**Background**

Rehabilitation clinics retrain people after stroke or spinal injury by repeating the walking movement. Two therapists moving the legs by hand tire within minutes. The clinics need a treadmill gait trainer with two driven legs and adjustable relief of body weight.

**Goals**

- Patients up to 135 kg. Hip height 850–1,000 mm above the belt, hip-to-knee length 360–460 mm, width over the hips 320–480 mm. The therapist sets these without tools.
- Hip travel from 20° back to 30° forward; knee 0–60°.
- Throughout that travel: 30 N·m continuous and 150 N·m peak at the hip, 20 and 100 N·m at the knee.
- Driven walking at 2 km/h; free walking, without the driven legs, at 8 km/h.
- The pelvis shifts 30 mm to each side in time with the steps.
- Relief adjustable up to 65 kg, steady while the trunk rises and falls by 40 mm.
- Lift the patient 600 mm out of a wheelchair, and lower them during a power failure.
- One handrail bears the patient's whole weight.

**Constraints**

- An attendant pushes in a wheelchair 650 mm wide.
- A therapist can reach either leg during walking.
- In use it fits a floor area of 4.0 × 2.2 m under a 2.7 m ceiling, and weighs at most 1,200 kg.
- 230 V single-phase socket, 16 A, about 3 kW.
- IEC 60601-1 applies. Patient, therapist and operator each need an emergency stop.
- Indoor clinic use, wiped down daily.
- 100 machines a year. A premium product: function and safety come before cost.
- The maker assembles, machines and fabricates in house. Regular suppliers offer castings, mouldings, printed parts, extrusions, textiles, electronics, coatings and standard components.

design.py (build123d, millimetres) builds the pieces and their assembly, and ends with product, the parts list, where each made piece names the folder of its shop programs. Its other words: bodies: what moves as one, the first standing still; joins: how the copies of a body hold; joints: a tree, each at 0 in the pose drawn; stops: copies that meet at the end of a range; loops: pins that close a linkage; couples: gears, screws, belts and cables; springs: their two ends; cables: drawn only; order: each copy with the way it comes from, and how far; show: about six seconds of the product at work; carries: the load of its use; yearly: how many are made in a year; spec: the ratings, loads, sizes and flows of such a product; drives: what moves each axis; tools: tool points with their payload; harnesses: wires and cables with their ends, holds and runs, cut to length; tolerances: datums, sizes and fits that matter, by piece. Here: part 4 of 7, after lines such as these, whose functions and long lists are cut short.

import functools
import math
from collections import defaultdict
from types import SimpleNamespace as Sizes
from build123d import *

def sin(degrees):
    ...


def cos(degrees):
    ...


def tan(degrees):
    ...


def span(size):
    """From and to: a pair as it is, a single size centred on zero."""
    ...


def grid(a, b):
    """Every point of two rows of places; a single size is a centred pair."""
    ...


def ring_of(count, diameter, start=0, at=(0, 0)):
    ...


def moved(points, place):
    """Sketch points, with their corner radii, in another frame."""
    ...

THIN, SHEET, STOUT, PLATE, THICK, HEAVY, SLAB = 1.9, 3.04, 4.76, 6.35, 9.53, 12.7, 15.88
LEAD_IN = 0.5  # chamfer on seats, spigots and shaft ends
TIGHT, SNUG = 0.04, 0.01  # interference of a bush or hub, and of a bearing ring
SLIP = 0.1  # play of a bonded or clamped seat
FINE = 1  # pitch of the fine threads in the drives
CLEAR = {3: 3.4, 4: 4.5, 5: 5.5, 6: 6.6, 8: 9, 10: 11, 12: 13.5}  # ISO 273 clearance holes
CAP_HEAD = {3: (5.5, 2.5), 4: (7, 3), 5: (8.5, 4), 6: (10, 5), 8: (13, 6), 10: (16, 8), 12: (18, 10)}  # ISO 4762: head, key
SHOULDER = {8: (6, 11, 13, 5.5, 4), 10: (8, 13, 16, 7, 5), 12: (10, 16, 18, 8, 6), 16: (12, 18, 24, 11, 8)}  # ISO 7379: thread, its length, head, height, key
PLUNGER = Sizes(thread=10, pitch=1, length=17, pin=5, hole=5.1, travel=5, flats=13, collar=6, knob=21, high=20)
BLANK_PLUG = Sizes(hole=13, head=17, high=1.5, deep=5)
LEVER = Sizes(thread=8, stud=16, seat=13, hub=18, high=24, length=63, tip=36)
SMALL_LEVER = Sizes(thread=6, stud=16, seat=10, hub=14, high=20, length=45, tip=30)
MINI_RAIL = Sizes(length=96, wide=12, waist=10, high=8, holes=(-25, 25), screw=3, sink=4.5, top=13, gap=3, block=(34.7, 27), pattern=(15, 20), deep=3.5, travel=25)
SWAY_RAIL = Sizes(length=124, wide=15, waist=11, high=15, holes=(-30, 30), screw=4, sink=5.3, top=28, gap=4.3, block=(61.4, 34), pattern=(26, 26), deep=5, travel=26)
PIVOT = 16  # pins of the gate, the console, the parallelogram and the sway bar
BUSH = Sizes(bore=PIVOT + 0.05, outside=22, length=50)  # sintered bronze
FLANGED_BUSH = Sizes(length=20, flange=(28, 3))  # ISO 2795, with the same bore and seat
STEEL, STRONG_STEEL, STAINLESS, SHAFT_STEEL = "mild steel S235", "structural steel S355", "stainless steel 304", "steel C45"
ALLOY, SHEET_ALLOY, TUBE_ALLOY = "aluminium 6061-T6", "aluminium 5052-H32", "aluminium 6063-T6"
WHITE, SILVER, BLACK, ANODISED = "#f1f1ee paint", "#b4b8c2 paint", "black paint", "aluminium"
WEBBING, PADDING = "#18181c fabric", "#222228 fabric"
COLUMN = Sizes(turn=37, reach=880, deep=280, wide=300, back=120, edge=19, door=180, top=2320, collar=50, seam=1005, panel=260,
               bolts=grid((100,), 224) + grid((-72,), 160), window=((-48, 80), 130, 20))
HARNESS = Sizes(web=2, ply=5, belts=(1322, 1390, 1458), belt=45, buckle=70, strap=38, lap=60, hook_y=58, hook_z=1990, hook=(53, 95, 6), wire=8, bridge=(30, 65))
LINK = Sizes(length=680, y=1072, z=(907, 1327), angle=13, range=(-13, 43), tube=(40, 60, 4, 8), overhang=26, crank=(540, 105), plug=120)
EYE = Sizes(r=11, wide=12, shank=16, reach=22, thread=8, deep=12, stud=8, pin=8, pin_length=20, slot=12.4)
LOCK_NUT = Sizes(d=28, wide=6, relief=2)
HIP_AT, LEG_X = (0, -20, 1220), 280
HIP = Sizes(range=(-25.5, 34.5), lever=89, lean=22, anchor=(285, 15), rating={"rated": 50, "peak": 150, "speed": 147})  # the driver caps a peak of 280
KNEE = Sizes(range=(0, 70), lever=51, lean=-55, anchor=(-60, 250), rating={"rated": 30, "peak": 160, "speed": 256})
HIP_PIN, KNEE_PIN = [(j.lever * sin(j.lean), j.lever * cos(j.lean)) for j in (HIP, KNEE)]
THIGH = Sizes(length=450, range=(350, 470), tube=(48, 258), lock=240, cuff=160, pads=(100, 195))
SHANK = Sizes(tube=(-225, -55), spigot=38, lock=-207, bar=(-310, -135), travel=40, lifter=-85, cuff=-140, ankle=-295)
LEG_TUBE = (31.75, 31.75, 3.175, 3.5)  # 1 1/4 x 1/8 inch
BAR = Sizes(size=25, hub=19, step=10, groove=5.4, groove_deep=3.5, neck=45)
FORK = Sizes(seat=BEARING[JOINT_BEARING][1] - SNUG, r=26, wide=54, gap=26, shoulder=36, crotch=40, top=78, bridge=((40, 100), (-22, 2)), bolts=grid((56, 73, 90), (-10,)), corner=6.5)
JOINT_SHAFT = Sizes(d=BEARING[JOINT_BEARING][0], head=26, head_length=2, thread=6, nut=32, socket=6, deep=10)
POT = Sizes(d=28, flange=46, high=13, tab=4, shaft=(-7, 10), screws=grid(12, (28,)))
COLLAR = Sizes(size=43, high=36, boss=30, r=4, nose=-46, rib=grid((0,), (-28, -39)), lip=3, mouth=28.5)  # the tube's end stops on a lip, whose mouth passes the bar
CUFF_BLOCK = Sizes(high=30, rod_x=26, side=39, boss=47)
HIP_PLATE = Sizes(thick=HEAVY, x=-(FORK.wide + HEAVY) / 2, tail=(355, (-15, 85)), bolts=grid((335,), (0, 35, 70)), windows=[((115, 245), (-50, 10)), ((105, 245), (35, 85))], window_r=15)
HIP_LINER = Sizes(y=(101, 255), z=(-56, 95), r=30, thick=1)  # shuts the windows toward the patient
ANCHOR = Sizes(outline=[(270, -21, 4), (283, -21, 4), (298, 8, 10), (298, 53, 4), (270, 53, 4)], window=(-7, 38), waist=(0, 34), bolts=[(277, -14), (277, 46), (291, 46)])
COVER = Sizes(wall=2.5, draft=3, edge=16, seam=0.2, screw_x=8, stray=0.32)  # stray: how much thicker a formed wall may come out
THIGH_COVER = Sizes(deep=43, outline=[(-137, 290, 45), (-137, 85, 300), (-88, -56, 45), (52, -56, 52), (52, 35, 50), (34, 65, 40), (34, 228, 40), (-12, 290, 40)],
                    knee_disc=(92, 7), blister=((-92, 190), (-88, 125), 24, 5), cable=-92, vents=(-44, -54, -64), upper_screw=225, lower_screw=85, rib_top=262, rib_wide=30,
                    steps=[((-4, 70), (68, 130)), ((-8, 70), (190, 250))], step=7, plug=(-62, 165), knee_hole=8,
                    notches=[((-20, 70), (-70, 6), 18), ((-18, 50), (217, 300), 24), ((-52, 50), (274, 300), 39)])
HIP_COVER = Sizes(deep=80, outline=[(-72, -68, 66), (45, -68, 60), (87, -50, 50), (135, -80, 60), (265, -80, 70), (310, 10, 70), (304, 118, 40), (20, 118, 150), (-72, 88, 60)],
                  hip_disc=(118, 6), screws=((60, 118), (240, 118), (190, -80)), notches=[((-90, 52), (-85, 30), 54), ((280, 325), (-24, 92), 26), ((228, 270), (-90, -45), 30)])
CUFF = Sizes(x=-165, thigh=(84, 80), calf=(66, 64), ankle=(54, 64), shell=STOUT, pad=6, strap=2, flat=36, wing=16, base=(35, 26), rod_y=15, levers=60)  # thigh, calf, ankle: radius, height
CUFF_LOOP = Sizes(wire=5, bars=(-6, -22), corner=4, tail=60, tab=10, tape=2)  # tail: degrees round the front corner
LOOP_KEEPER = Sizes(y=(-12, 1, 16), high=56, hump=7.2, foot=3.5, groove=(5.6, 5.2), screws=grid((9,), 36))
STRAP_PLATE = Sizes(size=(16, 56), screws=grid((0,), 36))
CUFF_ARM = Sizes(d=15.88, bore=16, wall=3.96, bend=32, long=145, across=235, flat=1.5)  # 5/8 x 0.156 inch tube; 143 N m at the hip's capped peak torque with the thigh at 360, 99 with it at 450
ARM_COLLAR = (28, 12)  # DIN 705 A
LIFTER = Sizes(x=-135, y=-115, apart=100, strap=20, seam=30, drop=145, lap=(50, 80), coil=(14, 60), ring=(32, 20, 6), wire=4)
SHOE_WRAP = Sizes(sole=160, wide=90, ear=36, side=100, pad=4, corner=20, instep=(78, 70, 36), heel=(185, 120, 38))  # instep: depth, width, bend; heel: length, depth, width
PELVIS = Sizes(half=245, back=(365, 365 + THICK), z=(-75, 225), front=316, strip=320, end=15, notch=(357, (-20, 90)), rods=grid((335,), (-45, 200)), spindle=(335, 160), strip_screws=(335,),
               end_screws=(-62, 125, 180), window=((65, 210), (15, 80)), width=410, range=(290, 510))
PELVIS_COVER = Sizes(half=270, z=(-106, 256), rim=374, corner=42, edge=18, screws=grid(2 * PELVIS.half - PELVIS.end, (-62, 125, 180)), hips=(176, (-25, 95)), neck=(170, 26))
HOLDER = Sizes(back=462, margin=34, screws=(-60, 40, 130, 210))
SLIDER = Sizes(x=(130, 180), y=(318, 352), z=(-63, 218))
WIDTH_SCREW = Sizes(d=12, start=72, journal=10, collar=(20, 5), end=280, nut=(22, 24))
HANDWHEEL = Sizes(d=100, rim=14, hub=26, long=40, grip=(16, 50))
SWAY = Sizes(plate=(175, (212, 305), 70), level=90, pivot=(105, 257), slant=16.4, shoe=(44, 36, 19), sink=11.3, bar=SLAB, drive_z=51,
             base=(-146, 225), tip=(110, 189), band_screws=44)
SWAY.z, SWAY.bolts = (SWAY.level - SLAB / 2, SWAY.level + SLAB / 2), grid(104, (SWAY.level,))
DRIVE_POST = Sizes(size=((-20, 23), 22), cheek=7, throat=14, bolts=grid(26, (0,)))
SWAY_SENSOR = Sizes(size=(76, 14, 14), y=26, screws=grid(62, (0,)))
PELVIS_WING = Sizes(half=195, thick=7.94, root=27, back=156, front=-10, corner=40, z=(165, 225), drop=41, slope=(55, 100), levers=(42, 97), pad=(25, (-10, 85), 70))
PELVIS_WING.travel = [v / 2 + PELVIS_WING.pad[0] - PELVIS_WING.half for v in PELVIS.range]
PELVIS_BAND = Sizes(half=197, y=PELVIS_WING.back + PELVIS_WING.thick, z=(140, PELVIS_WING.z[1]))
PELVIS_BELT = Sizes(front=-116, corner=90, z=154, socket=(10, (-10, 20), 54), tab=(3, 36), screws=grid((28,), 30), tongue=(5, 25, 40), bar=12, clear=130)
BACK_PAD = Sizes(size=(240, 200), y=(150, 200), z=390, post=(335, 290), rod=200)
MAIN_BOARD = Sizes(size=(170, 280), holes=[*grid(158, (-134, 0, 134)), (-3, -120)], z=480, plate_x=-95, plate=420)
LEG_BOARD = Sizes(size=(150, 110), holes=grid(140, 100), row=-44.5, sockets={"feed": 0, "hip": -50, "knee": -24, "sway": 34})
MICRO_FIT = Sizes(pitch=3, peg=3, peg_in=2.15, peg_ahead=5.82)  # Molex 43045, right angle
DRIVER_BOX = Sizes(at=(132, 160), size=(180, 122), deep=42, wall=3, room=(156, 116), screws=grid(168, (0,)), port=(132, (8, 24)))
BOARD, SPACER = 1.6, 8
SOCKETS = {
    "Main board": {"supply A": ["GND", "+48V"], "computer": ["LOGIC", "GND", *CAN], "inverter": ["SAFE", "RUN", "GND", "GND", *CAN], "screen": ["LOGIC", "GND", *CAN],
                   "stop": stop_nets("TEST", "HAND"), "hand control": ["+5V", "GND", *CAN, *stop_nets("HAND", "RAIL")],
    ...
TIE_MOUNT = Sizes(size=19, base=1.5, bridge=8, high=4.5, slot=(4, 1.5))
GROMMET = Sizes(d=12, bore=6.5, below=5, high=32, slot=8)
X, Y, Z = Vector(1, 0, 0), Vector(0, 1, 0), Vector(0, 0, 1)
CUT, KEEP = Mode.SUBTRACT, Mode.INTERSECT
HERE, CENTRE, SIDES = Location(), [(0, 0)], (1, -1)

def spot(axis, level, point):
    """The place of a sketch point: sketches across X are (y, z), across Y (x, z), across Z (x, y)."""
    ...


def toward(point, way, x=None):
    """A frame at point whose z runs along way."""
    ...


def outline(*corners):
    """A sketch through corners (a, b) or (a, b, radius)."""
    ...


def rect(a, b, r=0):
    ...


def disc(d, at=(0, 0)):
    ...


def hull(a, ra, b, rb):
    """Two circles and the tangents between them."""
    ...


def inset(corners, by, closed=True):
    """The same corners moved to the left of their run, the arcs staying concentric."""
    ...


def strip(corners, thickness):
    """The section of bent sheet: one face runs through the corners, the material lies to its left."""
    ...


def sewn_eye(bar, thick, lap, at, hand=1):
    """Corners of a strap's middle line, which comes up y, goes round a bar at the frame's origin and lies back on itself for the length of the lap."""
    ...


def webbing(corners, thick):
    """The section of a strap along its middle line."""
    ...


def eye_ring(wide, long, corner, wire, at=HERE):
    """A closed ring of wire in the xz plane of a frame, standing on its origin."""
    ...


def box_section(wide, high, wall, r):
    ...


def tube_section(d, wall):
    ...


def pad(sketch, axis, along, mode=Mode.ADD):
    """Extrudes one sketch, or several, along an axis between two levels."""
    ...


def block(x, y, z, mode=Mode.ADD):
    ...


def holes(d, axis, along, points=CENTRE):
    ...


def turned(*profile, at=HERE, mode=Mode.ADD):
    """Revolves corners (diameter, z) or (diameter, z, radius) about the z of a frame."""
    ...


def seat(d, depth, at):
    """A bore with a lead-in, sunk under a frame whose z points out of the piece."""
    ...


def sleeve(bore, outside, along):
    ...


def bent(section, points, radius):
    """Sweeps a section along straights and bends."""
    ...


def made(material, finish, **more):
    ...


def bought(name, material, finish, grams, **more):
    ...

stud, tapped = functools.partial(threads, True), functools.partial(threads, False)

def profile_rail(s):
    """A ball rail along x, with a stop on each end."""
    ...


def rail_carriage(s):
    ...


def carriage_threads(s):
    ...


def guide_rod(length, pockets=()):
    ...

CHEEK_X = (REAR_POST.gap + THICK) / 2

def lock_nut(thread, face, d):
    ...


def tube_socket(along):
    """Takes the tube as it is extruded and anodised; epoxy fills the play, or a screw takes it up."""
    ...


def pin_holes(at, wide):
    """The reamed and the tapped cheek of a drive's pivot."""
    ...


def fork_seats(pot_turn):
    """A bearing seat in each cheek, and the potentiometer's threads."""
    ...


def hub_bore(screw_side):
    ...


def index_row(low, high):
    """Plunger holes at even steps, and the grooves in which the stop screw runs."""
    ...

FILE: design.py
def arm_clamp(z):
    """The bore for a cuff arm and its lever's thread."""
    holes(CUFF_ARM.bore, Y, COLLAR.size, [(CUFF_BLOCK.rod_x, z)])
    holes(LEVER.thread, X, (CUFF_BLOCK.rod_x, CUFF_BLOCK.boss), [(0, z)])


def blend_inside_corners(piece, radius):
    """Rounds the hollow corners of a profile that was extruded along x."""
    fillet([e for e in piece.edges().filter_by(Axis.X) if sum(piece.part.is_inside(e.center() + Vector(0, *p)) for p in ring_of(72, 0.4, 1)) > 37], radius)


@made("aluminium 7075-T6", ANODISED)
def make_thigh_bar():
    with BuildPart() as bar:
        pad(hull((0, 0), BAR.hub, HIP_PIN, EYE.r), X, BAR.size)
        block(BAR.size, BAR.size, (THIGH.tube[0] - THIGH.range[0], 0))
        blend_inside_corners(bar, BAR.neck)
        pad(rect(EYE.slot, (HIP_PIN[1] - EYE.reach - 6, 2 * HIP.lever), 6), Y, 2 * HIP.lever, CUT)
        pin_holes(HIP_PIN, BAR.size)
        hub_bore(-1)
        index_row(THIGH.lock - THIGH.range[1], THIGH.lock - THIGH.range[0])
    return bar.part


def leg_tube(along, lock, cross):
    with BuildPart() as tube:
        pad(box_section(*LEG_TUBE), Z, along)
        holes(PLUNGER.thread + 2 * SLIP, Y, (0, BAR.size), [(0, lock)])
        holes(5 + 2 * SLIP, X, (0, BAR.size), [(0, z) for z in (lock, *cross)])
    return tube.part


@made(TUBE_ALLOY, ANODISED)
def make_thigh_tube():
    return leg_tube(THIGH.tube, THIGH.lock, [])


@made(TUBE_ALLOY, ANODISED)
def make_shank_tube():
    return leg_tube(SHANK.tube, SHANK.lock, [SHANK.tube[1] - SHANK.spigot / 4])


@made(ALLOY, ANODISED)
def make_knee_fork():
    with BuildPart() as fork:
        pad(outline((-FORK.r, FORK.top), (-FORK.r, -FORK.r, FORK.r), (FORK.r, -FORK.r, FORK.r), (FORK.r, FORK.top)), X, FORK.wide)
        pad(rect(FORK.gap, (-FORK.top, FORK.crotch), FORK.corner), Y, FORK.wide, CUT)
        tube_socket((THIGH.tube[0], FORK.top))
        holes(6, Y, (0, FORK.r), [(0, (THIGH.tube[0] + FORK.top) / 2)])
        fork_seats(0)
    return fork.part


@made(ALLOY, ANODISED)
def make_hip_fork():
    (front, back), (low, high) = FORK.bridge
    with BuildPart() as fork:
        pad(outline((-FORK.r, FORK.r, FORK.r), (-FORK.r, -FORK.r, FORK.r), (FORK.r, -FORK.r, 10), (front, low, 10), (back, low, 4),
                    (back, high, 4), (front + FORK.corner, high, 10), (FORK.r + 3, FORK.r, 10)), X, FORK.wide)
        pad(rect(FORK.gap, (-back, front + FORK.corner), FORK.corner), Z, FORK.wide, CUT)
        holes(CLEAR[8], X, FORK.wide, FORK.bolts)
        fork_seats(-90)
    return fork.part


@made("aluminium 7075-T6", ANODISED)
def make_shank_head():
    with BuildPart() as head:
        pad(hull((0, 0), BAR.hub, KNEE_PIN, EYE.r), X, BAR.size)
        block(BAR.size, BAR.size, (SHANK.tube[1] - SHANK.spigot, 0))
        blend_inside_corners(head, BAR.hub)
        block(EYE.slot, (-2 * KNEE.lever, 3 - BAR.hub), 3 * KNEE.lever, CUT)
        pin_holes(KNEE_PIN, BAR.size)
        hub_bore(1)
        holes(5, X, BAR.size, [(0, SHANK.tube[1] - SHANK.spigot / 4)])
    return head.part


@made(ALLOY, ANODISED)
def make_shank_bar():
    half, (low, top), ledge = BAR.size / 2, SHANK.bar, SHANK.tube[0] - SHANK.travel - BAR.step
    with BuildPart() as bar:
        pad(outline((-half, top), (-half, low, COLLAR.r), (CUFF_BLOCK.boss, low, COLLAR.r), (CUFF_BLOCK.boss, ledge, COLLAR.r), (half, ledge, FORK.corner), (half, top)), Y, BAR.size)
        index_row(SHANK.lock - SHANK.travel, SHANK.lock + SHANK.travel)
        arm_clamp(SHANK.ankle)
    return bar.part


@made(SHAFT_STEEL, "steel")
def make_joint_shaft():
    s, face = JOINT_SHAFT, FORK.wide / 2
    start, end = -face - s.thread - FINE, face + s.head_length
    with BuildPart() as shaft:
        turned((0, start), (s.d - 3 * LEAD_IN, start), (s.d, start + 1.5 * LEAD_IN), (s.d, -face), (s.d + SNUG, LEAD_IN - face), (s.d + SNUG, face), (s.head, face), (s.head, end),
               (s.socket, end), (s.socket, end - s.deep), (0, end - s.deep))
    return shaft.part


@bought("slotted bearing lock nut M20x1, self-locking", "steel", "blackened steel", 19, threads=tapped(JOINT_SHAFT.d, Z, (LOCK_NUT.relief, LOCK_NUT.wide), pitch=FINE))
def make_joint_nut():
    return lock_nut(JOINT_SHAFT.d, JOINT_SHAFT.head, JOINT_SHAFT.nut)


POTENTIOMETER = "conductive plastic potentiometer 5k, 28 mm, flanged, shaft 6"


@bought(POTENTIOMETER, "aluminium", "dark blue paint", 18)
def make_potentiometer():
    with BuildPart() as body:
        pad(hull((0, 0), POT.flange / 2, (0, POT.screws[0][1] - 3), 11), Z, (0, POT.tab))
        pad(disc(POT.d), Z, (0, POT.high))
        holes(JOINT_SHAFT.socket + SLIP / 2, Z, (0, POT.shaft[1] + 1))
        holes(FORK.shoulder, Z, (0, JOINT_SHAFT.head_length + LEAD_IN))
        holes(CLEAR[3], Z, (0, POT.tab), POT.screws)
    return body.part


@bought(POTENTIOMETER, "stainless steel", "steel", 3)
def make_potentiometer_shaft():
    with BuildPart() as shaft:
        pad(disc(JOINT_SHAFT.socket - SLIP / 2), Z, POT.shaft)
    return shaft.part


def lock_holes():
    holes(PLUNGER.thread, Y, (0, COLLAR.boss))
    holes(5, X, (0, COLLAR.size / 2))


@made(ALLOY, ANODISED)
def make_thigh_collar():
    half, cheek, top = COLLAR.size / 2, BAR.size / 2, THIGH_COVER.rib_top - THIGH.lock
    tip = KNEE.anchor[0] - EYE.r
    side = [(cheek, tip), (cheek, -half - 13, 10), (half, -half, 10), (half, COLLAR.boss, COLLAR.r)]
    with BuildPart() as collar:
        pad(outline(*side, *[(-c[0], *c[1:]) for c in side[::-1]]), Z, (-COLLAR.high / 2, top))
        block(COLLAR.size, (tip, COLLAR.nose + 6), (-COLLAR.high / 2, -4), CUT)
        pad(rect(EYE.slot, (2 * tip, COLLAR.nose), COLLAR.r), Z, 2 * top, CUT)
        tube_socket((-COLLAR.high / 2, THIGH.tube[1] - THIGH.lock))
        pad(rect(COLLAR.mouth, COLLAR.mouth, LEG_TUBE[3]), Z, (0, top), CUT)
        pin_holes((KNEE.anchor[0], KNEE.anchor[1] - THIGH.lock), BAR.size)
        holes(4, Z, (top - 10, top), COLLAR.rib)
        lock_holes()
    return collar.part


@made(ALLOY, ANODISED)
def make_shank_collar():
    end, top = SHANK.tube[0] - SHANK.lock, SHANK.tube[0] - SHANK.lock + CUFF_BLOCK.high
    with BuildPart() as collar:
        pad(rect(COLLAR.size, (-COLLAR.size / 2, COLLAR.boss), COLLAR.r), Z, (end - COLLAR.lip, top))
        tube_socket((end, top))
        pad(rect(COLLAR.mouth, COLLAR.mouth, LEG_TUBE[3]), Z, (end - COLLAR.lip, end), CUT)
        lock_holes()
    return collar.part


@made(ALLOY, ANODISED)
def make_cuff_block():
    with BuildPart() as clamp:
        pad(rect((-COLLAR.size / 2, CUFF_BLOCK.side), COLLAR.size, COLLAR.r), Z, CUFF_BLOCK.high)
        pad(disc(LEVER.hub), X, (CUFF_BLOCK.side, CUFF_BLOCK.boss))
        tube_socket(CUFF_BLOCK.high)
        holes(SMALL_LEVER.thread, X, (-COLLAR.size / 2, 0))
        arm_clamp(0)
    return clamp.part


@made(ALLOY, ANODISED)
def make_hip_plate():
    p = HIP_PLATE
    gap = COVER.wall + p.thick * tan(COVER.draft) + SLIP
    with BuildPart() as plate:
        pad(outline(*inset(HIP_COVER.outline, gap)), X, p.thick)
        block(p.thick, (HIP.anchor[0], p.tail[0]), p.tail[1])
        blend_inside_corners(plate, FORK.corner)
        pad([rect(*w, p.window_r) for w in p.windows], X, p.thick, CUT)
        holes(8, X, p.thick, FORK.bolts)
        holes(FORK.shoulder, X, p.thick)
        holes(6, X, p.thick, ANCHOR.bolts)
        holes(CLEAR[10], X, p.thick, p.bolts)
        for y, z in HIP_COVER.screws:
            holes(4, Z, (z, z - math.copysign(gap + 11, z)), [(0, y)])
    return plate.part


@made("ABS", "#f4f4f0 plastic")
def make_hip_liner():
    with BuildPart() as liner:
        pad(rect(HIP_LINER.y, HIP_LINER.z, HIP_LINER.r), X, HIP_LINER.thick)
    return liner.part


@made(ALLOY, ANODISED)
def make_drive_anchor():
    with BuildPart() as anchor:
        pad(outline(*ANCHOR.outline), X, FORK.wide)
        pad([rect(EYE.slot, ANCHOR.window, 6), *[rect((side * BAR.size / 2, side * FORK.wide), ANCHOR.waist) for side in SIDES]], Y, (0, HIP_PLATE.tail[0]), CUT)
        pin_holes(HIP.anchor, BAR.size)
        holes(CLEAR[6], X, FORK.wide, ANCHOR.bolts)
    return anchor.part


# ---------------------------------------------------------------- Leg covers, built with the rim on z = 0 and the crown along z
def dome(corners, deep, edge, wall):
    """A drafted form with a round shoulder; with wall, the room inside it."""
    with BuildPart() as form:
        loft([Pos(0, 0, z) * outline(*inset(corners, wall + z * tan(COVER.draft))) for z in (0, deep - wall)], ruled=True)
        fillet(form.edges().group_by(Axis.Z)[-1], edge - wall)
    return form.part


def rear_step(across, along, wall):
    """What a sunk step takes from the outer thigh cover's rear edge, above or below the cuff's lever."""
    c = THIGH_COVER
    (front, back), (low, high) = across, along
    corners = [(front, low, 12), (back, low, 12), (back, high, 12), (front, high, 12)]
    with BuildPart() as step:
        loft([Pos(0, 0, c.deep - c.step - wall + z) * outline(*inset(corners, -z - wall * tan(22.5))) for z in (0, 2 * c.step)], ruled=True)
        fillet(step.edges().group_by(Axis.Z)[0], c.step + wall)
    return step.part


def cover_form(cover, boss, wall=0):
    """The body of a cover with the disc over its joint, or, without one, the blister over the motor."""
    shape = dome(cover.outline, cover.deep, COVER.edge, wall)
    steps = [rear_step(*step, wall) for step in cover.steps] if boss and cover is THIGH_COVER else []
    with BuildPart() as form:
        add(shape)
        for step in steps:
            add(step, mode=CUT)
        if boss:
            d, top = boss[0] - 2 * wall, cover.deep + boss[1] - wall
            turned((0, 0), (d, 0), (d - 2 * top * tan(COVER.draft), top, COVER.edge - wall), (0, top))
        else:
            a, b, r, high = cover.blister
            loft([Pos(0, 0, cover.deep - wall + z) * hull(a, r - z - wall * tan(22.5), b, r - z - wall * tan(22.5)) for z in (0, high)], ruled=True)
            fillet(form.edges().group_by(Axis.Z)[-1], 2 * high - wall)
    return form.part


def handed(shape, side):
    """A cover as it is, or mirrored for the side that faces -x."""
    return shape if side > 0 else mirror(shape, Plane.YZ)


def rim_notches(cover, side=1):
    """What the router takes from a cover's rim: spans of the sketch, and the depth."""
    notches = cover.notches
    if cover is THIGH_COVER:
        top = (cover.rib_top + 15, cover.rib_top + 35)
        notches = notches + [((y - 2, y + 2), top, 12) for y in cover.vents] + [((cover.cable - 7, cover.cable + 7), top, 7)]
    return [((side * a, side * b), other, deep) for (a, b), other, deep in notches]


def thigh_cover_screws():
    """Places on the thigh cover's outline, each with the way out of it."""
    c = THIGH_COVER
    kink, low = Vector(*c.outline[1][:2]), Vector(*c.outline[2][:2])
    slope = (low - kink).normalized()
    return [(Vector(kink.X, c.upper_screw), -X), (kink + slope * c.lower_screw, slope.cross(Z))] + [(Vector(c.outline[5][0], z), X) for z in THIGH.pads]


def wall_hole(d, at, way, deep=6):
    turned((0, -deep), (d, -deep), (d, 2), (0, 2), at=toward(at, way), mode=CUT)


@functools.cache
def thigh_shell(outer):
    c, boss = THIGH_COVER, THIGH_COVER.knee_disc if outer else None
    skin, room = cover_form(c, boss), cover_form(c, boss, COVER.wall)
    with BuildPart() as shell:
        add(skin)
        add(room, mode=CUT)
        for a, b, deep in rim_notches(c):
            block(a, b, (0, deep), CUT)
        for at, way in thigh_cover_screws():
            wall_hole(CLEAR[4], at + Z * (COVER.screw_x - COVER.seam), way)
        if outer:
            wall_hole(CUFF_ARM.bore + 2, (c.outline[5][0], THIGH.cuff, CUFF_BLOCK.rod_x), X, 9)
            wall_hole(LEVER.hub + 2, (0, THIGH.cuff, c.deep), Z)
            wall_hole(BLANK_PLUG.hole, (*c.plug, c.deep), Z)
            wall_hole(c.knee_hole, (0, 0, c.deep + c.knee_disc[1]), Z)
    return shell.part


@functools.cache
def hip_shell():
    c = HIP_COVER
    skin, room = cover_form(c, c.hip_disc), cover_form(c, c.hip_disc, COVER.wall)
    with BuildPart() as shell:
        add(skin)
        add(room, mode=CUT)
        for a, b, deep in rim_notches(c):
            block(a, b, (0, deep), CUT)
        for y, z in c.screws:
            wall_hole(CLEAR[4], (y, z, HIP_PLATE.thick / 2), Y * math.copysign(1, z))
    return shell.part


@made("ABS", "#f4f4f0 plastic")
def make_left_outer_thigh_cover():
    return handed(thigh_shell(True), 1)


@made("ABS", "#f4f4f0 plastic")
def make_left_inner_thigh_cover():
    return handed(thigh_shell(False), -1)


@made("ABS", "#f4f4f0 plastic")
def make_right_outer_thigh_cover():
    return handed(thigh_shell(True), -1)


@made("ABS", "#f4f4f0 plastic")
def make_right_inner_thigh_cover():
    return handed(thigh_shell(False), 1)


@made("ABS", "#f4f4f0 plastic")
def make_left_hip_cover():
    return handed(hip_shell(), 1)


@made("ABS", "#f4f4f0 plastic")
def make_right_hip_cover():
    return handed(hip_shell(), -1)


COVER_SEAT = COVER.wall + THIGH_COVER.rib_wide / 2 * tan(COVER.draft)  # from the outline to what the cover is screwed on


@made(SHEET_ALLOY, ANODISED)
def make_cover_rib():
    c = THIGH_COVER
    front, kink = inset(c.outline, COVER_SEAT)[:2]
    (upper, _), (lower, out) = thigh_cover_screws()[:2]
    end = lower - out * COVER_SEAT + Z.cross(out) * 12
    top = c.rib_top + SHEET
    with BuildPart() as rib:
        pad(strip([(-COLLAR.size / 2, top), (front[0], top, 20), kink, (end.X, end.Y)], SHEET), X, c.rib_wide)
        holes(CLEAR[4], Z, (c.rib_top, top), COLLAR.rib)
        holes(GROMMET.d, Z, (c.rib_top, top), [(0, c.cable)])
        pad(Pos(0, c.cable) * rect((0, c.rib_wide), GROMMET.slot), Z, (c.rib_top, top), CUT)
        for at, way in ((upper, -X), (lower, out)):
            for side in SIDES:
                wall_hole(4, spot(X, side * COVER.screw_x, tuple(at - way * 2)), Vector(0, way.X, way.Y))
    return rib.part


@made(ALLOY, ANODISED)
def make_cover_pad():
    back = THIGH_COVER.outline[5][0] - COVER_SEAT
    with BuildPart() as piece:
        block(THIGH_COVER.rib_wide, (LEG_TUBE[1] / 2, back), 16)
        holes(4, Y, (0, back), grid(2 * COVER.screw_x, (0,)))
    return piece.part


# ---------------------------------------------------------------- Cuffs and foot lifters
CUFF_ARM_PATH = [(0, -CUFF_ARM.long, 0), (0, 0, 0), (-CUFF_ARM.across, 0, 0)]
CUFF_SCREWS = grid(*MINI_RAIL.pattern)


@made("alloy steel 42CrMo4", "nickel")
def make_cuff_arm(flat=CUFF_ARM.flat):
    """The lever bears on the flat, so the arm can't turn in its clamp; the cuff's load, 190 aside of a bore 43 long, cocks and locks it against sliding."""
    a = CUFF_ARM
    with BuildPart() as arm:
        bent(tube_section(a.d, a.wall), CUFF_ARM_PATH, a.bend)
        if flat:
            pad(rect((a.d / 2 - flat, 2 * a.d), (-a.long - a.d, -a.bend - a.d), a.d / 2), Z, a.d, CUT)
    return arm.part


@made(ALLOY, ANODISED)
def make_cuff_base():
    deep, high = CUFF.base
    with BuildPart() as base:
        block(MINI_RAIL.length, (0, deep), high)
        pad(rect(CUFF.levers / 2, (CUFF.rod_y / 2, 2 * deep), FORK.corner), Z, high, CUT)
        holes(CUFF_ARM.bore, X, MINI_RAIL.length, [(CUFF.rod_y, 0)])
        holes(MINI_RAIL.screw, Y, (0, CUFF.rod_y), grid(MINI_RAIL.holes, (0,)))
        holes(LEVER.thread, Y, (CUFF.rod_y, 2 * deep), grid(CUFF.levers, (0,)))
    return base.part


MINI_GUIDE = "miniature ball rail 12 with carriage and end stops, 96 long"


@bought(MINI_GUIDE, "bearing steel", "ground steel", 62)
def make_cuff_rail():
    return profile_rail(MINI_RAIL)


@bought(MINI_GUIDE, "bearing steel", "ground steel", 34, threads=carriage_threads(MINI_RAIL))
def make_cuff_carriage():
    return rail_carriage(MINI_RAIL)


def cuff_layer(size, outside, thick, back_hole):
    """Half way round a leg, behind it."""
    r, high = size[0] + outside, size[1]
    pad(strip([(r, -CUFF.wing), (r, r, r - CUFF.flat / 2), (-r, r, r - CUFF.flat / 2), (-r, -CUFF.wing)], thick), Z, high)
    holes(back_hole, Y, (0, r), CUFF_SCREWS)


def cuff_shell(size):
    with BuildPart() as shell:
        cuff_layer(size, CUFF.shell, CUFF.shell, CLEAR[3])
        holes(4, X, (0, 2 * size[0]), STRAP_PLATE.screws)
        holes(4, X, (-2 * size[0], 0), LOOP_KEEPER.screws)
    return shell.part


def cuff_lining(size):
    with BuildPart() as lining:
        cuff_layer(size, 0, CUFF.pad, CLEAR[6])
    return lining.part


def strap_tail(r, more=0):
    """The last corners of a ply that crosses the leg's front at r and ends part way round its outer side."""
    turn, bend = CUFF_LOOP.tail, r - CUFF.flat / 2
    leg = bend * tan(turn / 2)
    return [(CUFF.flat / 2 + leg, -r, bend), (CUFF.flat / 2 + leg + (leg + more) * cos(turn), (leg + more) * sin(turn) - r)]


def cuff_strap(size):
    """Screwed to the hoop's outer side, drawn across the leg and through the loop on the inner side, and laid back on itself."""
    c, face, bar = CUFF_LOOP, size[0] + CUFF.shell, CUFF_LOOP.bars[1]
    r, turn = face + CUFF.strap / 2, (c.wire + CUFF.strap) / 2
    back, (outside, inside) = r + c.tape + CUFF.strap, (x - face - c.wire / 2 for x in span(2 * turn))
    with BuildPart() as strap:
        pad(webbing([(r, CUFF.wing), (r, -r, r - CUFF.flat / 2), (inside, -r, r + bar - turn), (inside, bar + turn, turn), (outside, bar + turn, turn),
                     (outside, -back, back + bar - turn), *strap_tail(back, c.tab)], CUFF.strap), Z, size[1])
        holes(CLEAR[4], X, (0, 2 * r), STRAP_PLATE.screws)
    return strap.part


def cuff_tape(size):
    """Hook-and-loop tape, drawn shut. The loop halves the 480 N of the hip's uncapped peak torque; at 10 N/cm2 the thigh's tape holds 900 N and the ankle's 520 N."""
    r = size[0] + CUFF.shell + CUFF.strap + CUFF_LOOP.tape / 2
    with BuildPart() as tape:
        pad(webbing([(-CUFF.flat / 2, -r), *strap_tail(r, 1)], CUFF_LOOP.tape), Z, size[1])
    return tape.part


def cuff_loop(size):
    c = CUFF_LOOP
    with BuildPart() as loop:
        eye_ring(size[1] + 2 * c.corner, c.bars[0] - c.bars[1], c.corner, c.wire)
    return loop.part


@made(SHEET_ALLOY, "#2a2a2e paint")
def make_thigh_cuff():
    return cuff_shell(CUFF.thigh)


@made(SHEET_ALLOY, "#2a2a2e paint")
def make_calf_cuff():
    return cuff_shell(CUFF.calf)


@made(SHEET_ALLOY, "#2a2a2e paint")
def make_ankle_cuff():
    return cuff_shell(CUFF.ankle)


@made("foam", "black foam")
def make_thigh_cuff_lining():
    return cuff_lining(CUFF.thigh)


@made("foam", "black foam")
def make_calf_cuff_lining():
    return cuff_lining(CUFF.calf)


@made("foam", "black foam")
def make_ankle_cuff_lining():
    return cuff_lining(CUFF.ankle)


@made("fabric", WEBBING)
def make_thigh_cuff_strap():
    return cuff_strap(CUFF.thigh)


@made("fabric", WEBBING)
def make_calf_cuff_strap():
    return cuff_strap(CUFF.calf)


@made("fabric", WEBBING)
def make_ankle_cuff_strap():
    return cuff_strap(CUFF.ankle)


@made("fabric", WEBBING)
def make_thigh_cuff_tape():
    return cuff_tape(CUFF.thigh)


@made("fabric", WEBBING)
def make_calf_cuff_tape():
    return cuff_tape(CUFF.calf)


@made("fabric", WEBBING)
def make_ankle_cuff_tape():
    return cuff_tape(CUFF.ankle)


@bought("welded rectangular loop for 80 mm webbing, hard-drawn wire 5", "stainless steel", "stainless steel", 31)
def make_wide_cuff_loop():
    return cuff_loop(CUFF.thigh)


@bought("welded rectangular loop for 64 mm webbing, hard-drawn wire 5", "stainless steel", "stainless steel", 26)
def make_cuff_loop():
    return cuff_loop(CUFF.calf)


@made(ALLOY, ANODISED)
def make_loop_keeper():
    k = LOOP_KEEPER
    with BuildPart() as keeper:
        pad(rect(k.y[::2], k.high, 2), X, (0, k.hump))
        block((k.foot, k.hump), k.y[1:], k.high, CUT)
        pad(Pos(CUFF_LOOP.bars[0], 0) * rect(k.groove[0], k.high), X, (0, k.groove[1]), CUT)
        holes(CLEAR[4], X, (0, k.foot), k.screws)
    return keeper.part


@made(STAINLESS, "stainless steel")
def make_strap_plate():
    with BuildPart() as plate:
        pad(rect(*STRAP_PLATE.size, 5), X, (0, THIN))
        holes(CLEAR[4], X, (0, THIN), STRAP_PLATE.screws)
    return plate.part


LIFTER_Y = (LIFTER.wire - CUFF_ARM.d) / 2  # the springs hang in line with the straps' long legs


@made("fabric", WEBBING)
def make_lifter_strap():
    r = (CUFF_ARM.d + CUFF.strap) / 2
    eye = sewn_eye(LIFTER.wire, CUFF.strap, LIFTER.seam, Pos(LIFTER_Y, -LIFTER.drop) * Rot(0, 0, 180), -1)
    with BuildPart() as strap:
        pad(webbing([(r, -LIFTER.drop / 2), (r, r, r), (-r, r, r), *eye], CUFF.strap), X, LIFTER.strap)
    return strap.part


@bought("stainless set collar 16 x 28 x 12, DIN 705 A, tapped M6", "stainless steel", "stainless steel", 37, threads=tapped(6, X, (ARM_COLLAR[0] / 2, CUFF_ARM.bore / 2)))
def make_arm_collar():
    """Keeps the lifter's straps on their arm. At the narrowest pelvis the two legs' collars pass 22 apart, and their springs 34."""
    with BuildPart() as collar:
        sleeve(CUFF_ARM.bore, *ARM_COLLAR)
        holes(6, X, (0, ARM_COLLAR[0]))
    return collar.part


@bought("ladder buckle for 20 mm webbing", "acetal", "black plastic", 5)
def make_ladder_buckle():
    with BuildPart() as buckle:
        pad(rect(LIFTER.strap + 6, CUFF_ARM.d + 2 * CUFF.strap + 5, 2), Z, 26)
        block(LIFTER.strap, CUFF_ARM.d + 2 * CUFF.strap, 26, CUT)
        block(LIFTER.strap - 4, 2 * CUFF_ARM.d, 12, CUT)
    return buckle.part


@bought("stainless extension spring 2 x 14 x 60, 60 N, with a webbing eye at each end", "stainless steel", "stainless steel", 40)
def make_lifter_spring():
    d, length = LIFTER.coil
    with BuildPart() as spring:
        pad(disc(d), Z, length + LIFTER.wire + 2)
        for way, across in ((Z, X), (-Z, Y)):
            eye_ring(*LIFTER.ring, LIFTER.wire, toward(way * length / 2, way, across))
    return spring.part


@made("fabric", WEBBING)
def make_sling_strap():
    with BuildPart() as strap:
        pad(webbing([((LIFTER.wire + CUFF.strap) / 2, -LIFTER.lap[1]), *sewn_eye(LIFTER.wire, CUFF.strap, LIFTER.seam, HERE, -1)], CUFF.strap), Y, LIFTER.strap)
    return strap.part


WRAP_X = (LIFTER.apart + LIFTER.wire) / 2  # the sling's outside

@made("fabric", PADDING)
def make_foot_sling():
    """A padded cradle under the ball of the foot, with an ear on each side."""
    w, top = SHOE_WRAP, -LIFTER.lap[0]
    edge = [(w.wide / 2, -w.sole, 0), (w.wide / 2, -w.side, 15), (w.ear / 2, top, 8)]
    with BuildPart() as sling:
        pad(strip([(-WRAP_X, top), (-WRAP_X, -w.sole, w.corner), (WRAP_X, -w.sole, w.corner), (WRAP_X, top)], w.pad), Y, w.wide)
        pad(outline(*edge, *[(-c[0], *c[1:]) for c in edge[::-1]]), X, 3 * WRAP_X, KEEP)
    return sling.part


@made("fabric", PADDING)
def make_instep_strap():
    """Elastic; closes the sling over the shoe."""
    w, (top, wide, bend) = SHOE_WRAP, SHOE_WRAP.instep
    x, foot = WRAP_X - w.pad, w.corner - w.sole
    with BuildPart() as strap:
        pad(strip([(x, foot), (x, -top, bend), (-x, -top, bend), (-x, foot)], w.pad), Y, wide)
    return strap.part


@made("fabric", PADDING)
def make_heel_strap():
    """Keeps the sling from slipping off over the toes."""
    w, (back, _, wide) = SHOE_WRAP, SHOE_WRAP.heel
    x = WRAP_X + w.pad / 2
    with BuildPart() as strap:
        pad(webbing([(-x, -w.ear / 2), (-x, back, 45), (x, back, 45), (x, -w.ear / 2)], w.pad), Z, wide)
    return strap.part


# ---------------------------------------------------------------- Pelvis frame
END_X = PELVIS.half - PELVIS.end / 2
HOLDER_PINS = [(LINK.y - LINK.length * cos(LINK.angle) - HIP_AT[1], z + LINK.length * sin(LINK.angle) - HIP_AT[2]) for z in LINK.z]
HIP_PLATE_INSIDE = LEG_X + HIP_PLATE.x - HIP_PLATE.thick / 2
SWAY_SHOE_TOP = SWAY.z[1] + SWAY_RAIL.top + SWAY.shoe[2]
SWAY_BAR_Z = SWAY_SHOE_TOP + SLIP + FLANGED_BUSH.flange[1]


@made(ALLOY, ANODISED)
def make_back_plate():
    p, ((inner, outer), z) = PELVIS, PELVIS.window
    with BuildPart() as plate:
        block(2 * p.half, p.back, p.z)
        pad([rect((side * inner, side * outer), z, 15) for side in SIDES], Y, p.back, CUT)
        holes(CLEAR[6], Y, p.back, grid(2 * END_X, p.end_screws))
        holes(CLEAR[5], Y, p.back, grid(2 * CHEEK_X, HOLDER.screws))
        holes(CLEAR[8], Y, p.back, SWAY.bolts)
        for side in SIDES:
            holes(3, Y, p.back, moved(LEG_BOARD.holes, Pos(side * DRIVER_BOX.at[0], DRIVER_BOX.at[1])))
            holes(4, Y, p.back, moved(DRIVER_BOX.screws, Pos(side * DRIVER_BOX.at[0], DRIVER_BOX.at[1])))
    return plate.part


def holder_plate(pin_hole):
    front, (low, high) = PELVIS.back[1], (HOLDER_PINS[0][1] - HOLDER.margin, HOLDER_PINS[1][1] + HOLDER.margin)
    with BuildPart() as plate:
        pad(outline((front, low, 5), (HOLDER.back, low, 30), (HOLDER.back, high, 30), (front, high, 5)), X, THICK)
        holes(pin_hole, X, THICK, HOLDER_PINS)
        holes(5, Y, (front, front + 16), grid((0,), HOLDER.screws))
    return plate.part


@made(ALLOY, ANODISED)
def make_left_holder_plate():
    return holder_plate(PIVOT)


@made(ALLOY, ANODISED)
def make_right_holder_plate():
    return holder_plate(SHOULDER[PIVOT][0])


@made(ALLOY, ANODISED)
def make_frame_end():
    p = PELVIS
    with BuildPart() as end:
        block(p.end, (p.front, p.back[0]), p.z)
        pad(rect((0, p.notch[0]), p.notch[1], 4.5), X, p.end, CUT)
        holes(CLEAR[8], X, p.end, p.rods)
        holes(WIDTH_SCREW.journal, X, p.end, [p.spindle])
        holes(6, Y, (p.back[0] - 16, p.back[0]), grid((0,), p.end_screws))
        holes(4, Y, (p.front, p.front + 12), [(0, z) for x, z in PELVIS_COVER.screws if x > 0])
        for z, way in zip(p.z, SIDES):
            holes(5, Z, (z, z + way * 15), grid((0,), p.strip_screws))
    return end.part


@made(ALLOY, ANODISED)
def make_frame_strip():
    with BuildPart() as plate:
        pad(rect(2 * PELVIS.half, (PELVIS.strip, PELVIS.back[1]), 3), Z, (0, PLATE))
        holes(CLEAR[5], Z, (0, PLATE), grid(2 * END_X, PELVIS.strip_screws))
        holes(CLEAR[8], Z, (0, PLATE), [(-CUFF_BLOCK.rod_x, BACK_PAD.post[0])])
    return plate.part


PELVIS_COVER_AT = toward((0, PELVIS_COVER.rim, 0), -Y, X)  # the rim is on z = 0 and the crown along z
PELVIS_COVER.deep = PELVIS_COVER.rim - PELVIS.front + COVER.wall
PELVIS_COVER.notches = [*[((side * PELVIS.half, side * 2 * PELVIS.half), tuple(PELVIS.spindle[1] + z for z in span(HANDWHEEL.hub + 4)), PELVIS_COVER.rim - PELVIS.spindle[0] + HANDWHEEL.hub / 2 + 2)
                          for side in SIDES],
                        (tuple(x - CUFF_BLOCK.rod_x for x in span(LEG_TUBE[0] + 3.25)), (PELVIS.z[1] + PLATE, 2 * PELVIS.z[1]), PELVIS_COVER.rim - PELVIS.front - LEAD_IN)]


def pelvis_form(wall=0):
    c, (low, top) = PELVIS_COVER, PELVIS_COVER.z
    return dome([(x, z, c.corner) for x, z in ((-c.half, low), (c.half, low), (c.half, top), (-c.half, top))], c.deep, c.edge, wall)


def pelvis_windows():
    """What the router cuts out from rim to crown: the ways of both hip plates, and the sway plate's neck."""
    c, (inner, z) = PELVIS_COVER, PELVIS_COVER.hips
    return [*[rect((side * inner, side * (c.half + 15)), z, 10) for side in SIDES], Pos(0, SWAY.level) * rect(*c.neck, 10)]


@made("ABS", "#f4f4f0 plastic")
def make_pelvis_cover():
    """Shuts the rods, spindles and sliders off from the patient's back and the therapist's fingers."""
    c, skin, room = PELVIS_COVER, pelvis_form(), pelvis_form(COVER.wall)
    with BuildPart() as cover:
        add(skin)
        add(room, mode=CUT)
        for a, b, deep in c.notches:
            block(a, b, (0, deep), CUT)
        pad(pelvis_windows(), Z, (0, c.deep), CUT)
        holes(CLEAR[5], Z, (c.deep - 2 * COVER.wall, c.deep), c.screws)
    return cover.part


@made("hardened shaft steel", "chrome")
def make_pelvis_rod():
    return guide_rod(2 * (PELVIS.half - PELVIS.end))


@made(ALLOY, ANODISED)
def make_hip_slider():
    (inner, outer), (low, high), arm = SLIDER.x, SLIDER.z, HIP_PLATE.tail[1]
    with BuildPart() as slider:
        pad(outline((inner, low), (outer, low), (outer, arm[0], 4.5), (HIP_PLATE_INSIDE, arm[0]), (HIP_PLATE_INSIDE, arm[1]), (outer, arm[1], 4.5), (outer, high), (inner, high)), Y, SLIDER.y[1] - SLIDER.y[0])
        for _, z in (*PELVIS.rods, PELVIS.spindle):
            seat(BUSH.outside, outer - inner, toward((inner, 0, z), -X))
        holes(10, X, (HIP_PLATE_INSIDE - 24, HIP_PLATE_INSIDE), [(0, z) for _, z in HIP_PLATE.bolts])
    return slider.part


WIDTH_SET = "lead screw Tr12x3 with collar and 10 mm end, and round bronze nut 22 x 24"


@bought(WIDTH_SET, "steel", "steel", 160)
def make_width_spindle():
    s, seat_x = WIDTH_SCREW, PELVIS.half - PELVIS.end
    with BuildPart() as screw:
        turned((0, s.start), (s.d, s.start), (s.d, seat_x - s.collar[1]), (s.collar[0], seat_x - s.collar[1]), (s.collar[0], seat_x), (s.journal - SLIP / 2, seat_x), (s.journal - SLIP / 2, s.end), (0, s.end))
    return screw.part


@bought(WIDTH_SET, "bronze", "bronze", 55)
def make_width_nut():
    with BuildPart() as nut:
        sleeve(WIDTH_SCREW.d + SLIP / 2, WIDTH_SCREW.nut[0] + TIGHT, (0, WIDTH_SCREW.nut[1]))
    return nut.part


@bought("three-spoke handwheel 100 with handle, bore 10, set screw M6", "PA6", "black plastic", 110, threads=tapped(6, Y, (-HANDWHEEL.hub / 2, -5), [(0, 6)]))
def make_handwheel():
    h = HANDWHEEL
    with BuildPart() as wheel:
        turned((h.d - 2 * h.rim, h.long - 8, 5), (h.d, h.long - 8, 5), (h.d, h.long + 8, 5), (h.d - 2 * h.rim, h.long + 8, 5))
        pad([Rot(0, 0, a) * rect((0, (h.d - h.rim) / 2), 12) for a in (90, 210, 330)], Z, (h.long - 5, h.long + 2))
        pad(disc(h.hub), Z, (0, h.long + 3))
        turned((0, h.long), (h.grip[0] - 6, h.long), (h.grip[0], h.long + h.grip[1], 5), (0, h.long + h.grip[1]), at=Pos(0, (h.d - h.rim) / 2))
        holes(WIDTH_SCREW.journal, Z, (0, h.long + 3))
        holes(6, Y, (-h.hub / 2, 0), [(0, 6)])
    return wheel.part


# ---------------------------------------------------------------- Pelvis sway and back pad
SWAY_GUIDE = "profile rail 15 with carriage and end stops, 124 long"


def sway_rail_place(side):
    return Pos(side * SWAY.pivot[0], SWAY.pivot[1], SWAY.z[1]) * Rot(0, 0, side * SWAY.slant)


def drive_post_place(pin, other):
    """On one pivot of the sway drive, with x pointing away from the other."""
    return toward((*pin, SWAY.drive_z), Z, Vector(*pin) - Vector(*other))


SWAY_SENSOR_AT = sway_rail_place(-1) * Pos(0, SWAY_SENSOR.y)


@bought("inductive absolute position sensor for a steel slide, range 55, 5 V, with lead", "PA6", "black plastic", 25)
def make_sway_sensor():
    long, wide, high = SWAY_SENSOR.size
    with BuildPart() as sensor:
        pad(rect(long, wide, 2), Z, (0, high))
        holes(CLEAR[4], Z, (0, high), SWAY_SENSOR.screws)
    return sensor.part


@bought(SWAY_GUIDE, "bearing steel", "ground steel", 180)
def make_sway_rail():
    return profile_rail(SWAY_RAIL)


@bought(SWAY_GUIDE, "bearing steel", "ground steel", 180, threads=carriage_threads(SWAY_RAIL))
def make_sway_carriage():
    return rail_carriage(SWAY_RAIL)


@made(ALLOY, ANODISED)
def make_sway_plate():
    half, (front, back), neck = SWAY.plate
    side = [(half, front, 10), (half, back, 10), (neck, back, 12), (neck, PELVIS.back[0])]
    with BuildPart() as plate:
        pad(outline(*side, *[(-c[0], *c[1:]) for c in side[::-1]]), Z, SWAY.z)
        holes(4, Z, SWAY.z, [p for s in SIDES for p in moved(grid(SWAY_RAIL.holes, (0,)), sway_rail_place(s))])
        holes(4, Z, SWAY.z, moved(SWAY_SENSOR.screws, SWAY_SENSOR_AT))
        holes(CLEAR[8], Z, SWAY.z, moved(DRIVE_POST.bolts, drive_post_place(SWAY.base, SWAY.tip)))
        holes(8, Y, (PELVIS.back[0] - 24, PELVIS.back[0]), SWAY.bolts)
    return plate.part


@made(ALLOY, ANODISED)
def make_sway_shoe():
    long, wide, high = SWAY.shoe
    with BuildPart() as shoe:
        pad(rect(long, wide, 3), Z, (0, high))
        holes(SHOULDER[PIVOT][0], Z, (0, high))
        holes(CLEAR[4], Z, (0, high), grid(*SWAY_RAIL.pattern))
        holes(CAP_HEAD[4][0] + LEAD_IN, Z, (high - SWAY.sink, high), grid(*SWAY_RAIL.pattern))
    return shoe.part


@made(ALLOY, ANODISED)
def make_sway_bar():
    (x, y), nose, r, end = SWAY.pivot, PELVIS_BAND.y + THICK, 16, SWAY.tip[0] + 25
    with BuildPart() as bar:
        pad(outline((-x - r, y + r, r - 1), (-x - r, y - r, r - 1), (-35, y - r, 20), (-35, nose), (end, nose, 8), (end, y + r, r)), Z, (0, SWAY.bar))
        pad(rect((-5, x - 25), (SWAY.tip[1] + 14, y - 12), 12), Z, (0, SWAY.bar - 3), CUT)
        for side in SIDES:
            seat(BUSH.outside, SWAY.bar, toward((side * x, y, 0), -Z))
        holes(CLEAR[8], Z, (0, SWAY.bar), moved(DRIVE_POST.bolts, drive_post_place(SWAY.tip, SWAY.base)))
        holes(8, Y, (nose, nose + 20), grid(SWAY.band_screws, (SWAY.bar / 2,)))
    return bar.part


def drive_post(under):
    """A clevis that hangs on two bolts in line with the drive: its peak of 2800 N puts 7.6 kN on one of the long post's."""
    p, top, foot = DRIVE_POST, under - SWAY.drive_z, -EYE.slot / 2 - DRIVE_POST.cheek
    with BuildPart() as post:
        block(*p.size, (foot, top))
        pad(rect((2 * p.size[0][0], p.throat), EYE.slot, 3.2), Y, p.size[1], CUT)
        holes(EYE.pin, Z, (foot, 0))
        holes(SHOULDER[EYE.pin][0], Z, (0, EYE.slot / 2 + 15))
        holes(8, Z, (top - 19, top), p.bolts)
    return post.part


@made(ALLOY, ANODISED)
def make_short_drive_post():
    return drive_post(SWAY.z[0])


@made(ALLOY, ANODISED)
def make_long_drive_post():
    return drive_post(SWAY_BAR_Z)


WING_LEVER_Z = sum(PELVIS_WING.z) / 2
BAND_SCREWS = grid(SWAY.band_screws, (SWAY_BAR_Z + SWAY.bar / 2,))


@made(ALLOY, ANODISED)
def make_pelvis_band():
    """The crossbar along whose slots the two wings are set to the patient's width. All of it sways above the hip covers."""
    b, w, r = PELVIS_BAND, PELVIS_WING, CLEAR[LEVER.thread] / 2
    play, along = r - LEVER.thread / 2, (b.y, b.y + THICK)
    inner, outer = w.levers[0] + w.travel[0] + play, w.levers[1] + w.travel[1] - play
    with BuildPart() as band:
        pad(rect(2 * b.half, b.z, 12), Y, along)
        pad([hull((side * inner, WING_LEVER_Z), r, (side * outer, WING_LEVER_Z), r) for side in SIDES], Y, along, CUT)
        holes(CLEAR[8], Y, along, BAND_SCREWS)
    return band.part


@made(STRONG_STEEL, BLACK)
def make_left_pelvis_wing():
    """The pad moves 1.6 times as far as the drive: 310 N rated and 1750 N at the peak bend it with 55 and 315 MPa."""
    w, (low, top) = PELVIS_WING, PELVIS_WING.z
    edge = [(w.front, -w.drop, 8), (w.slope[0], -w.drop, 10), (w.slope[1], 0, 10), (2 * w.back, 0, 0)]
    with BuildPart() as wing:
        pad(strip([(w.root, w.back), (w.half, w.back, w.corner), (w.half, w.front)], w.thick), Z, (low - w.drop, top))
        pad(outline(*[(y, low + z, r) for y, z, r in edge], *[(y, top + z, r) for y, z, r in edge[::-1]]), X, (0, 2 * w.half), KEEP)
        holes(LEVER.thread, Y, (w.back, 2 * w.back), grid(w.levers, (WING_LEVER_Z,)))
        holes(4, X, (w.half, 2 * w.half), moved(PELVIS_BELT.screws, Pos(0, PELVIS_BELT.z)))
    return wing.part


@made(STRONG_STEEL, BLACK)
def make_right_pelvis_wing():
    return mirror(make_left_pelvis_wing(), Plane.YZ)


@bought("surface-mount socket of a side release buckle 45", "acetal", "black plastic", 18)
def make_buckle_socket():
    b = PELVIS_BELT
    (thick, (mouth, end), wide), (blade, long, blade_wide) = b.socket, b.tongue
    with BuildPart() as socket:
        pad(rect((mouth, end), wide, 3), X, (0, thick))
        pad(rect((mouth, b.tab[1]), wide, 3), X, (0, b.tab[0]))
        pad(Pos(thick / 2, 0) * rect(blade + SLIP, blade_wide + SLIP), Y, (mouth, mouth + long + 1), CUT)
        holes(CLEAR[4], X, (0, b.tab[0]), b.screws)
    return socket.part


@bought("adjustable tongue of a side release buckle 45", "acetal", "black plastic", 12)
def make_buckle_tongue():
    b = PELVIS_BELT
    (thick, (mouth, _), wide), (blade, long, blade_wide) = b.socket, b.tongue
    with BuildPart() as tongue:
        pad(rect((mouth - b.bar, mouth), wide, 3), X, (1, thick - 1))
        pad(Pos(thick / 2, 0) * rect(blade, blade_wide), Y, (mouth, mouth + long))  # its sprung barbs aren't drawn
        pad(Pos(thick / 2, 0) * rect(HARNESS.web, HARNESS.belt), Y, (mouth - b.bar, mouth - 3), CUT)
    return tongue.part


@made("fabric", WEBBING)
def make_pelvis_belt():
    b = PELVIS_BELT
    x, end = PELVIS_WING.half + PELVIS_WING.thick + b.socket[0] / 2, b.socket[1][0] - 3
    with BuildPart() as belt:
        pad(webbing([(-x, end), (-x, b.front, b.corner), (x, b.front, b.corner), (x, end)], HARNESS.web), Z, HARNESS.belt)
    return belt.part


@made("foam", "black foam")
def make_pelvis_pad():
    (thick, along, high), low = PELVIS_WING.pad, PELVIS_WING.z[0] - PELVIS_WING.drop
    with BuildPart() as cushion:
        pad(rect(along, (low, low + high), 25), X, thick)
    return cushion.part


@made(TUBE_ALLOY, ANODISED)
def make_back_pad_post():
    with BuildPart() as post:
        pad(rect(*LEG_TUBE[:2], LEG_TUBE[3]), Z, (0, BACK_PAD.post[1]))
        holes(8, Z, (0, 26))
    return post.part


@made(STAINLESS, "stainless steel")
def make_back_pad_rod():
    with BuildPart() as rod:
        pad(disc(CUFF_ARM.d), Y, (0, BACK_PAD.rod))
    return rod.part


@made(STAINLESS, BLACK)
def make_back_pad_plate():
    with BuildPart() as plate:
        pad(rect(*BACK_PAD.size, 20), Y, (0, SHEET))
    return plate.part


@bought("upholstered cushion 240 x 200 x 50, wipeable cover", "foam", "#222226 leather", 260)
def make_back_cushion():
    with BuildPart() as cushion:
        pad(rect(*BACK_PAD.size, 20), Y, BACK_PAD.y)
        fillet(cushion.edges().group_by(Axis.Y)[0], 14)
    return cushion.part


# ---------------------------------------------------------------- Boards
def circuit_board(s, pegs=()):
    with BuildPart() as board:
        block(*s.size, (0, BOARD))
        holes(3.2, Z, (0, BOARD), s.holes)
        for pair in pegs:
            holes(MICRO_FIT.peg, Z, (0, BOARD), pair)
    return board.part


@made("FR4", "green")
def make_main_board():
    return circuit_board(MAIN_BOARD)


@made("FR4", "green")
def make_leg_board():
    b, m = LEG_BOARD, MICRO_FIT
    apart = {name: (len(nets) / 2 - 1) * m.pitch - 2 * m.peg_in for name, nets in SOCKETS["Leg board"].items()}
    return circuit_board(b, [moved(grid(apart[name], (-m.peg_ahead,)), Pos(x, b.row)) for name, x in b.sockets.items()])


@made(STEEL, WHITE)
def make_board_plate():
    b, r = MAIN_BOARD, COLUMN.back - PLATE
    behind = b.plate_x - SHEET
    half = COLUMN.wide / 2 - COLUMN.back + math.sqrt(r ** 2 - (behind + COLUMN.deep / 2 - COLUMN.back) ** 2) - SLIP
    with BuildPart() as plate:
        block((behind, b.plate_x), 2 * half, (b.z - b.plate / 2, b.z + b.plate / 2))
        holes(3, X, (behind, b.plate_x), moved(b.holes, Pos(0, b.z)))
    return plate.part


@bought("spacer sleeve 3.2 x 6 x 8", "PA6", "white plastic", 0.2)
def make_board_spacer():
    with BuildPart() as spacer:
        sleeve(3.2, 6, (0, SPACER))
    return spacer.part


@made(ALLOY, "black anodised aluminium")
def make_driver_box():
    b = DRIVER_BOX
    with BuildPart() as box:
        pad(rect(*b.size, 6), Z, (0, b.deep))
        pad(rect(*b.room, 8.5), Z, (0, b.deep - b.wall), CUT)
        block(b.port[0], (-b.size[1], 0), (0, b.port[1][1]), CUT)
        holes(CLEAR[4], Z, (0, b.deep), b.screws)
    return box.part


@bought("adhesive cable tie mount 19 x 19", "PA6", "white plastic", 1)
def make_tie_mount():
    t = TIE_MOUNT
    with BuildPart() as mount:
        pad(rect(t.size, t.size, 2), Z, (0, t.base))
        block(t.bridge, t.bridge, (0, t.high))
        block(t.slot[0], t.bridge, (t.base, t.base + t.slot[1]), CUT)
    return mount.part


@bought("slit cable sleeve grommet 12 x 37, grips 6.5", "rubber", "black rubber", 4)
def make_cable_sleeve():
    with BuildPart() as grommet:
        sleeve(GROMMET.bore, GROMMET.d, (-GROMMET.below, GROMMET.high))
    return grommet.part


# ---------------------------------------------------------------- Assembly
# Every screw and threaded end on the orthosis, the gate and the hoist is set in thread locker; only those that a drive twists are listed as glued
PLACES, BODIES, STEPS = defaultdict(list), defaultdict(list, frame=[]), {}
JOINS, JOINTS, LOOPS, COUPLES, STOPS, DRIVES, SPRINGS = [], [], [], [], [], [], []


class Bench:
    """A sub-assembly. Each piece that is put on it gets its place, its body, its joins and its step in the order."""

    def __init__(self, name, frame=HERE, body="frame", steps=None):
        self.name, self.frame, self.body, self.steps = name, frame, body, [] if steps is None else steps

    def on(self, body=None, at=HERE):
        """The same sub-assembly, seen from another body or frame."""
        return Bench(self.name, self.frame * at, body or self.body, self.steps)

    def aside(self, name, body=None, at=HERE):
        """A sub-assembly that is built apart."""
        return Bench(name, self.frame * at, body or self.body)

    def point(self, *p):
        return [round(v, 4) for v in (self.frame * Pos(*p)).position]

    def way(self, v):
        return [round(c, 7) for c in (self.frame * Pos(v.normalized())).position - self.frame.position]

    def copy(self, piece, at=HERE, **joins):
        PLACES[piece].append(self.frame * at)
        BODIES[self.body].append(name := f"{piece}-{len(PLACES[piece])}")
        JOINS.extend([name, other, how] for how, others in joins.items() for other in ([others] if isinstance(others, str) else others))
        return name

    def step(self, names, way):
        """way: where it comes from (and how far, if not 300), several moves outward from its place, the wire it is hooked on, or how it is laid in place."""
        if isinstance(way, str):
            how = {"along" if way in STEPS else "in_place": way}
        elif isinstance(way, list):
            how = {"path": [[c * move.length for c in self.way(move)] for move in way]}
        else:
            how = {"from": self.way(way), "travel": round(way.length) if way.length > 2 else 300}
        STEPS.update(dict.fromkeys(names, self.steps))
        self.steps.append({"put": names, **(how if any("put" in s for s in self.steps) else {})})

    def put(self, piece, at=HERE, way=Z, **joins):
        self.step([name := self.copy(piece, at, **joins)], way)
        return name

    def also(self, piece, at=HERE, **joins):
        """Another part of the unit that was put last."""
        self.steps[-1]["put"].append(name := self.copy(piece, at, **joins))
        return name

    def several(self, piece, places, way=Z, **joins):
        self.step(names := [self.copy(piece, at, **joins) for at in places], way)
        return list(names)

    def screws(self, piece, way, level, points=CENTRE, then=(), **joins):
        """Screws that come from way and seat at that level; then: the rest of their way out."""
        return self.several(piece, [toward(spot(way, level, p), way) for p in points], [way, *then] if then else way, **joins)

    def take(self, other, way=Z):
        self.steps.append({"group": other.name, "steps": other.steps})
        self.step(["@" + other.name], way)

    def joint(self, name, kind, moves, at=(0, 0, 0), axis=Z, **more):
        JOINTS.append({"name": name, "type": kind, "on": self.body, "moves": moves, "at": self.point(*at), "axis": self.way(axis), **more})

    def loop(self, other, at, axis):
        LOOPS.append({"between": [self.body, other], "at": self.point(*at), "axis": self.way(axis)})


def fit_plunger(bench, name, at, way, size=PLUNGER):
    """An index plunger on a slide of its own; gives its pin."""
    kind = "Plunger" if size is PLUNGER else "Large plunger"
    bench.put(f"{kind} body", toward(at, way), way * 100)
    bench.joint(name, "slide", name, at, way, range=[0, size.travel])
    return bench.on(name).also(f"{kind} pin", toward(at, way))


def fit_lever(bench, tip, way, handle, size=LEVER):
    """A clamping lever whose stud bears at tip."""
    return bench.put({6: "Small clamping lever", 8: "Clamping lever", 10: "Large clamping lever"}[size.thread], toward(Vector(*tip) + way * size.stud, way, handle), way)
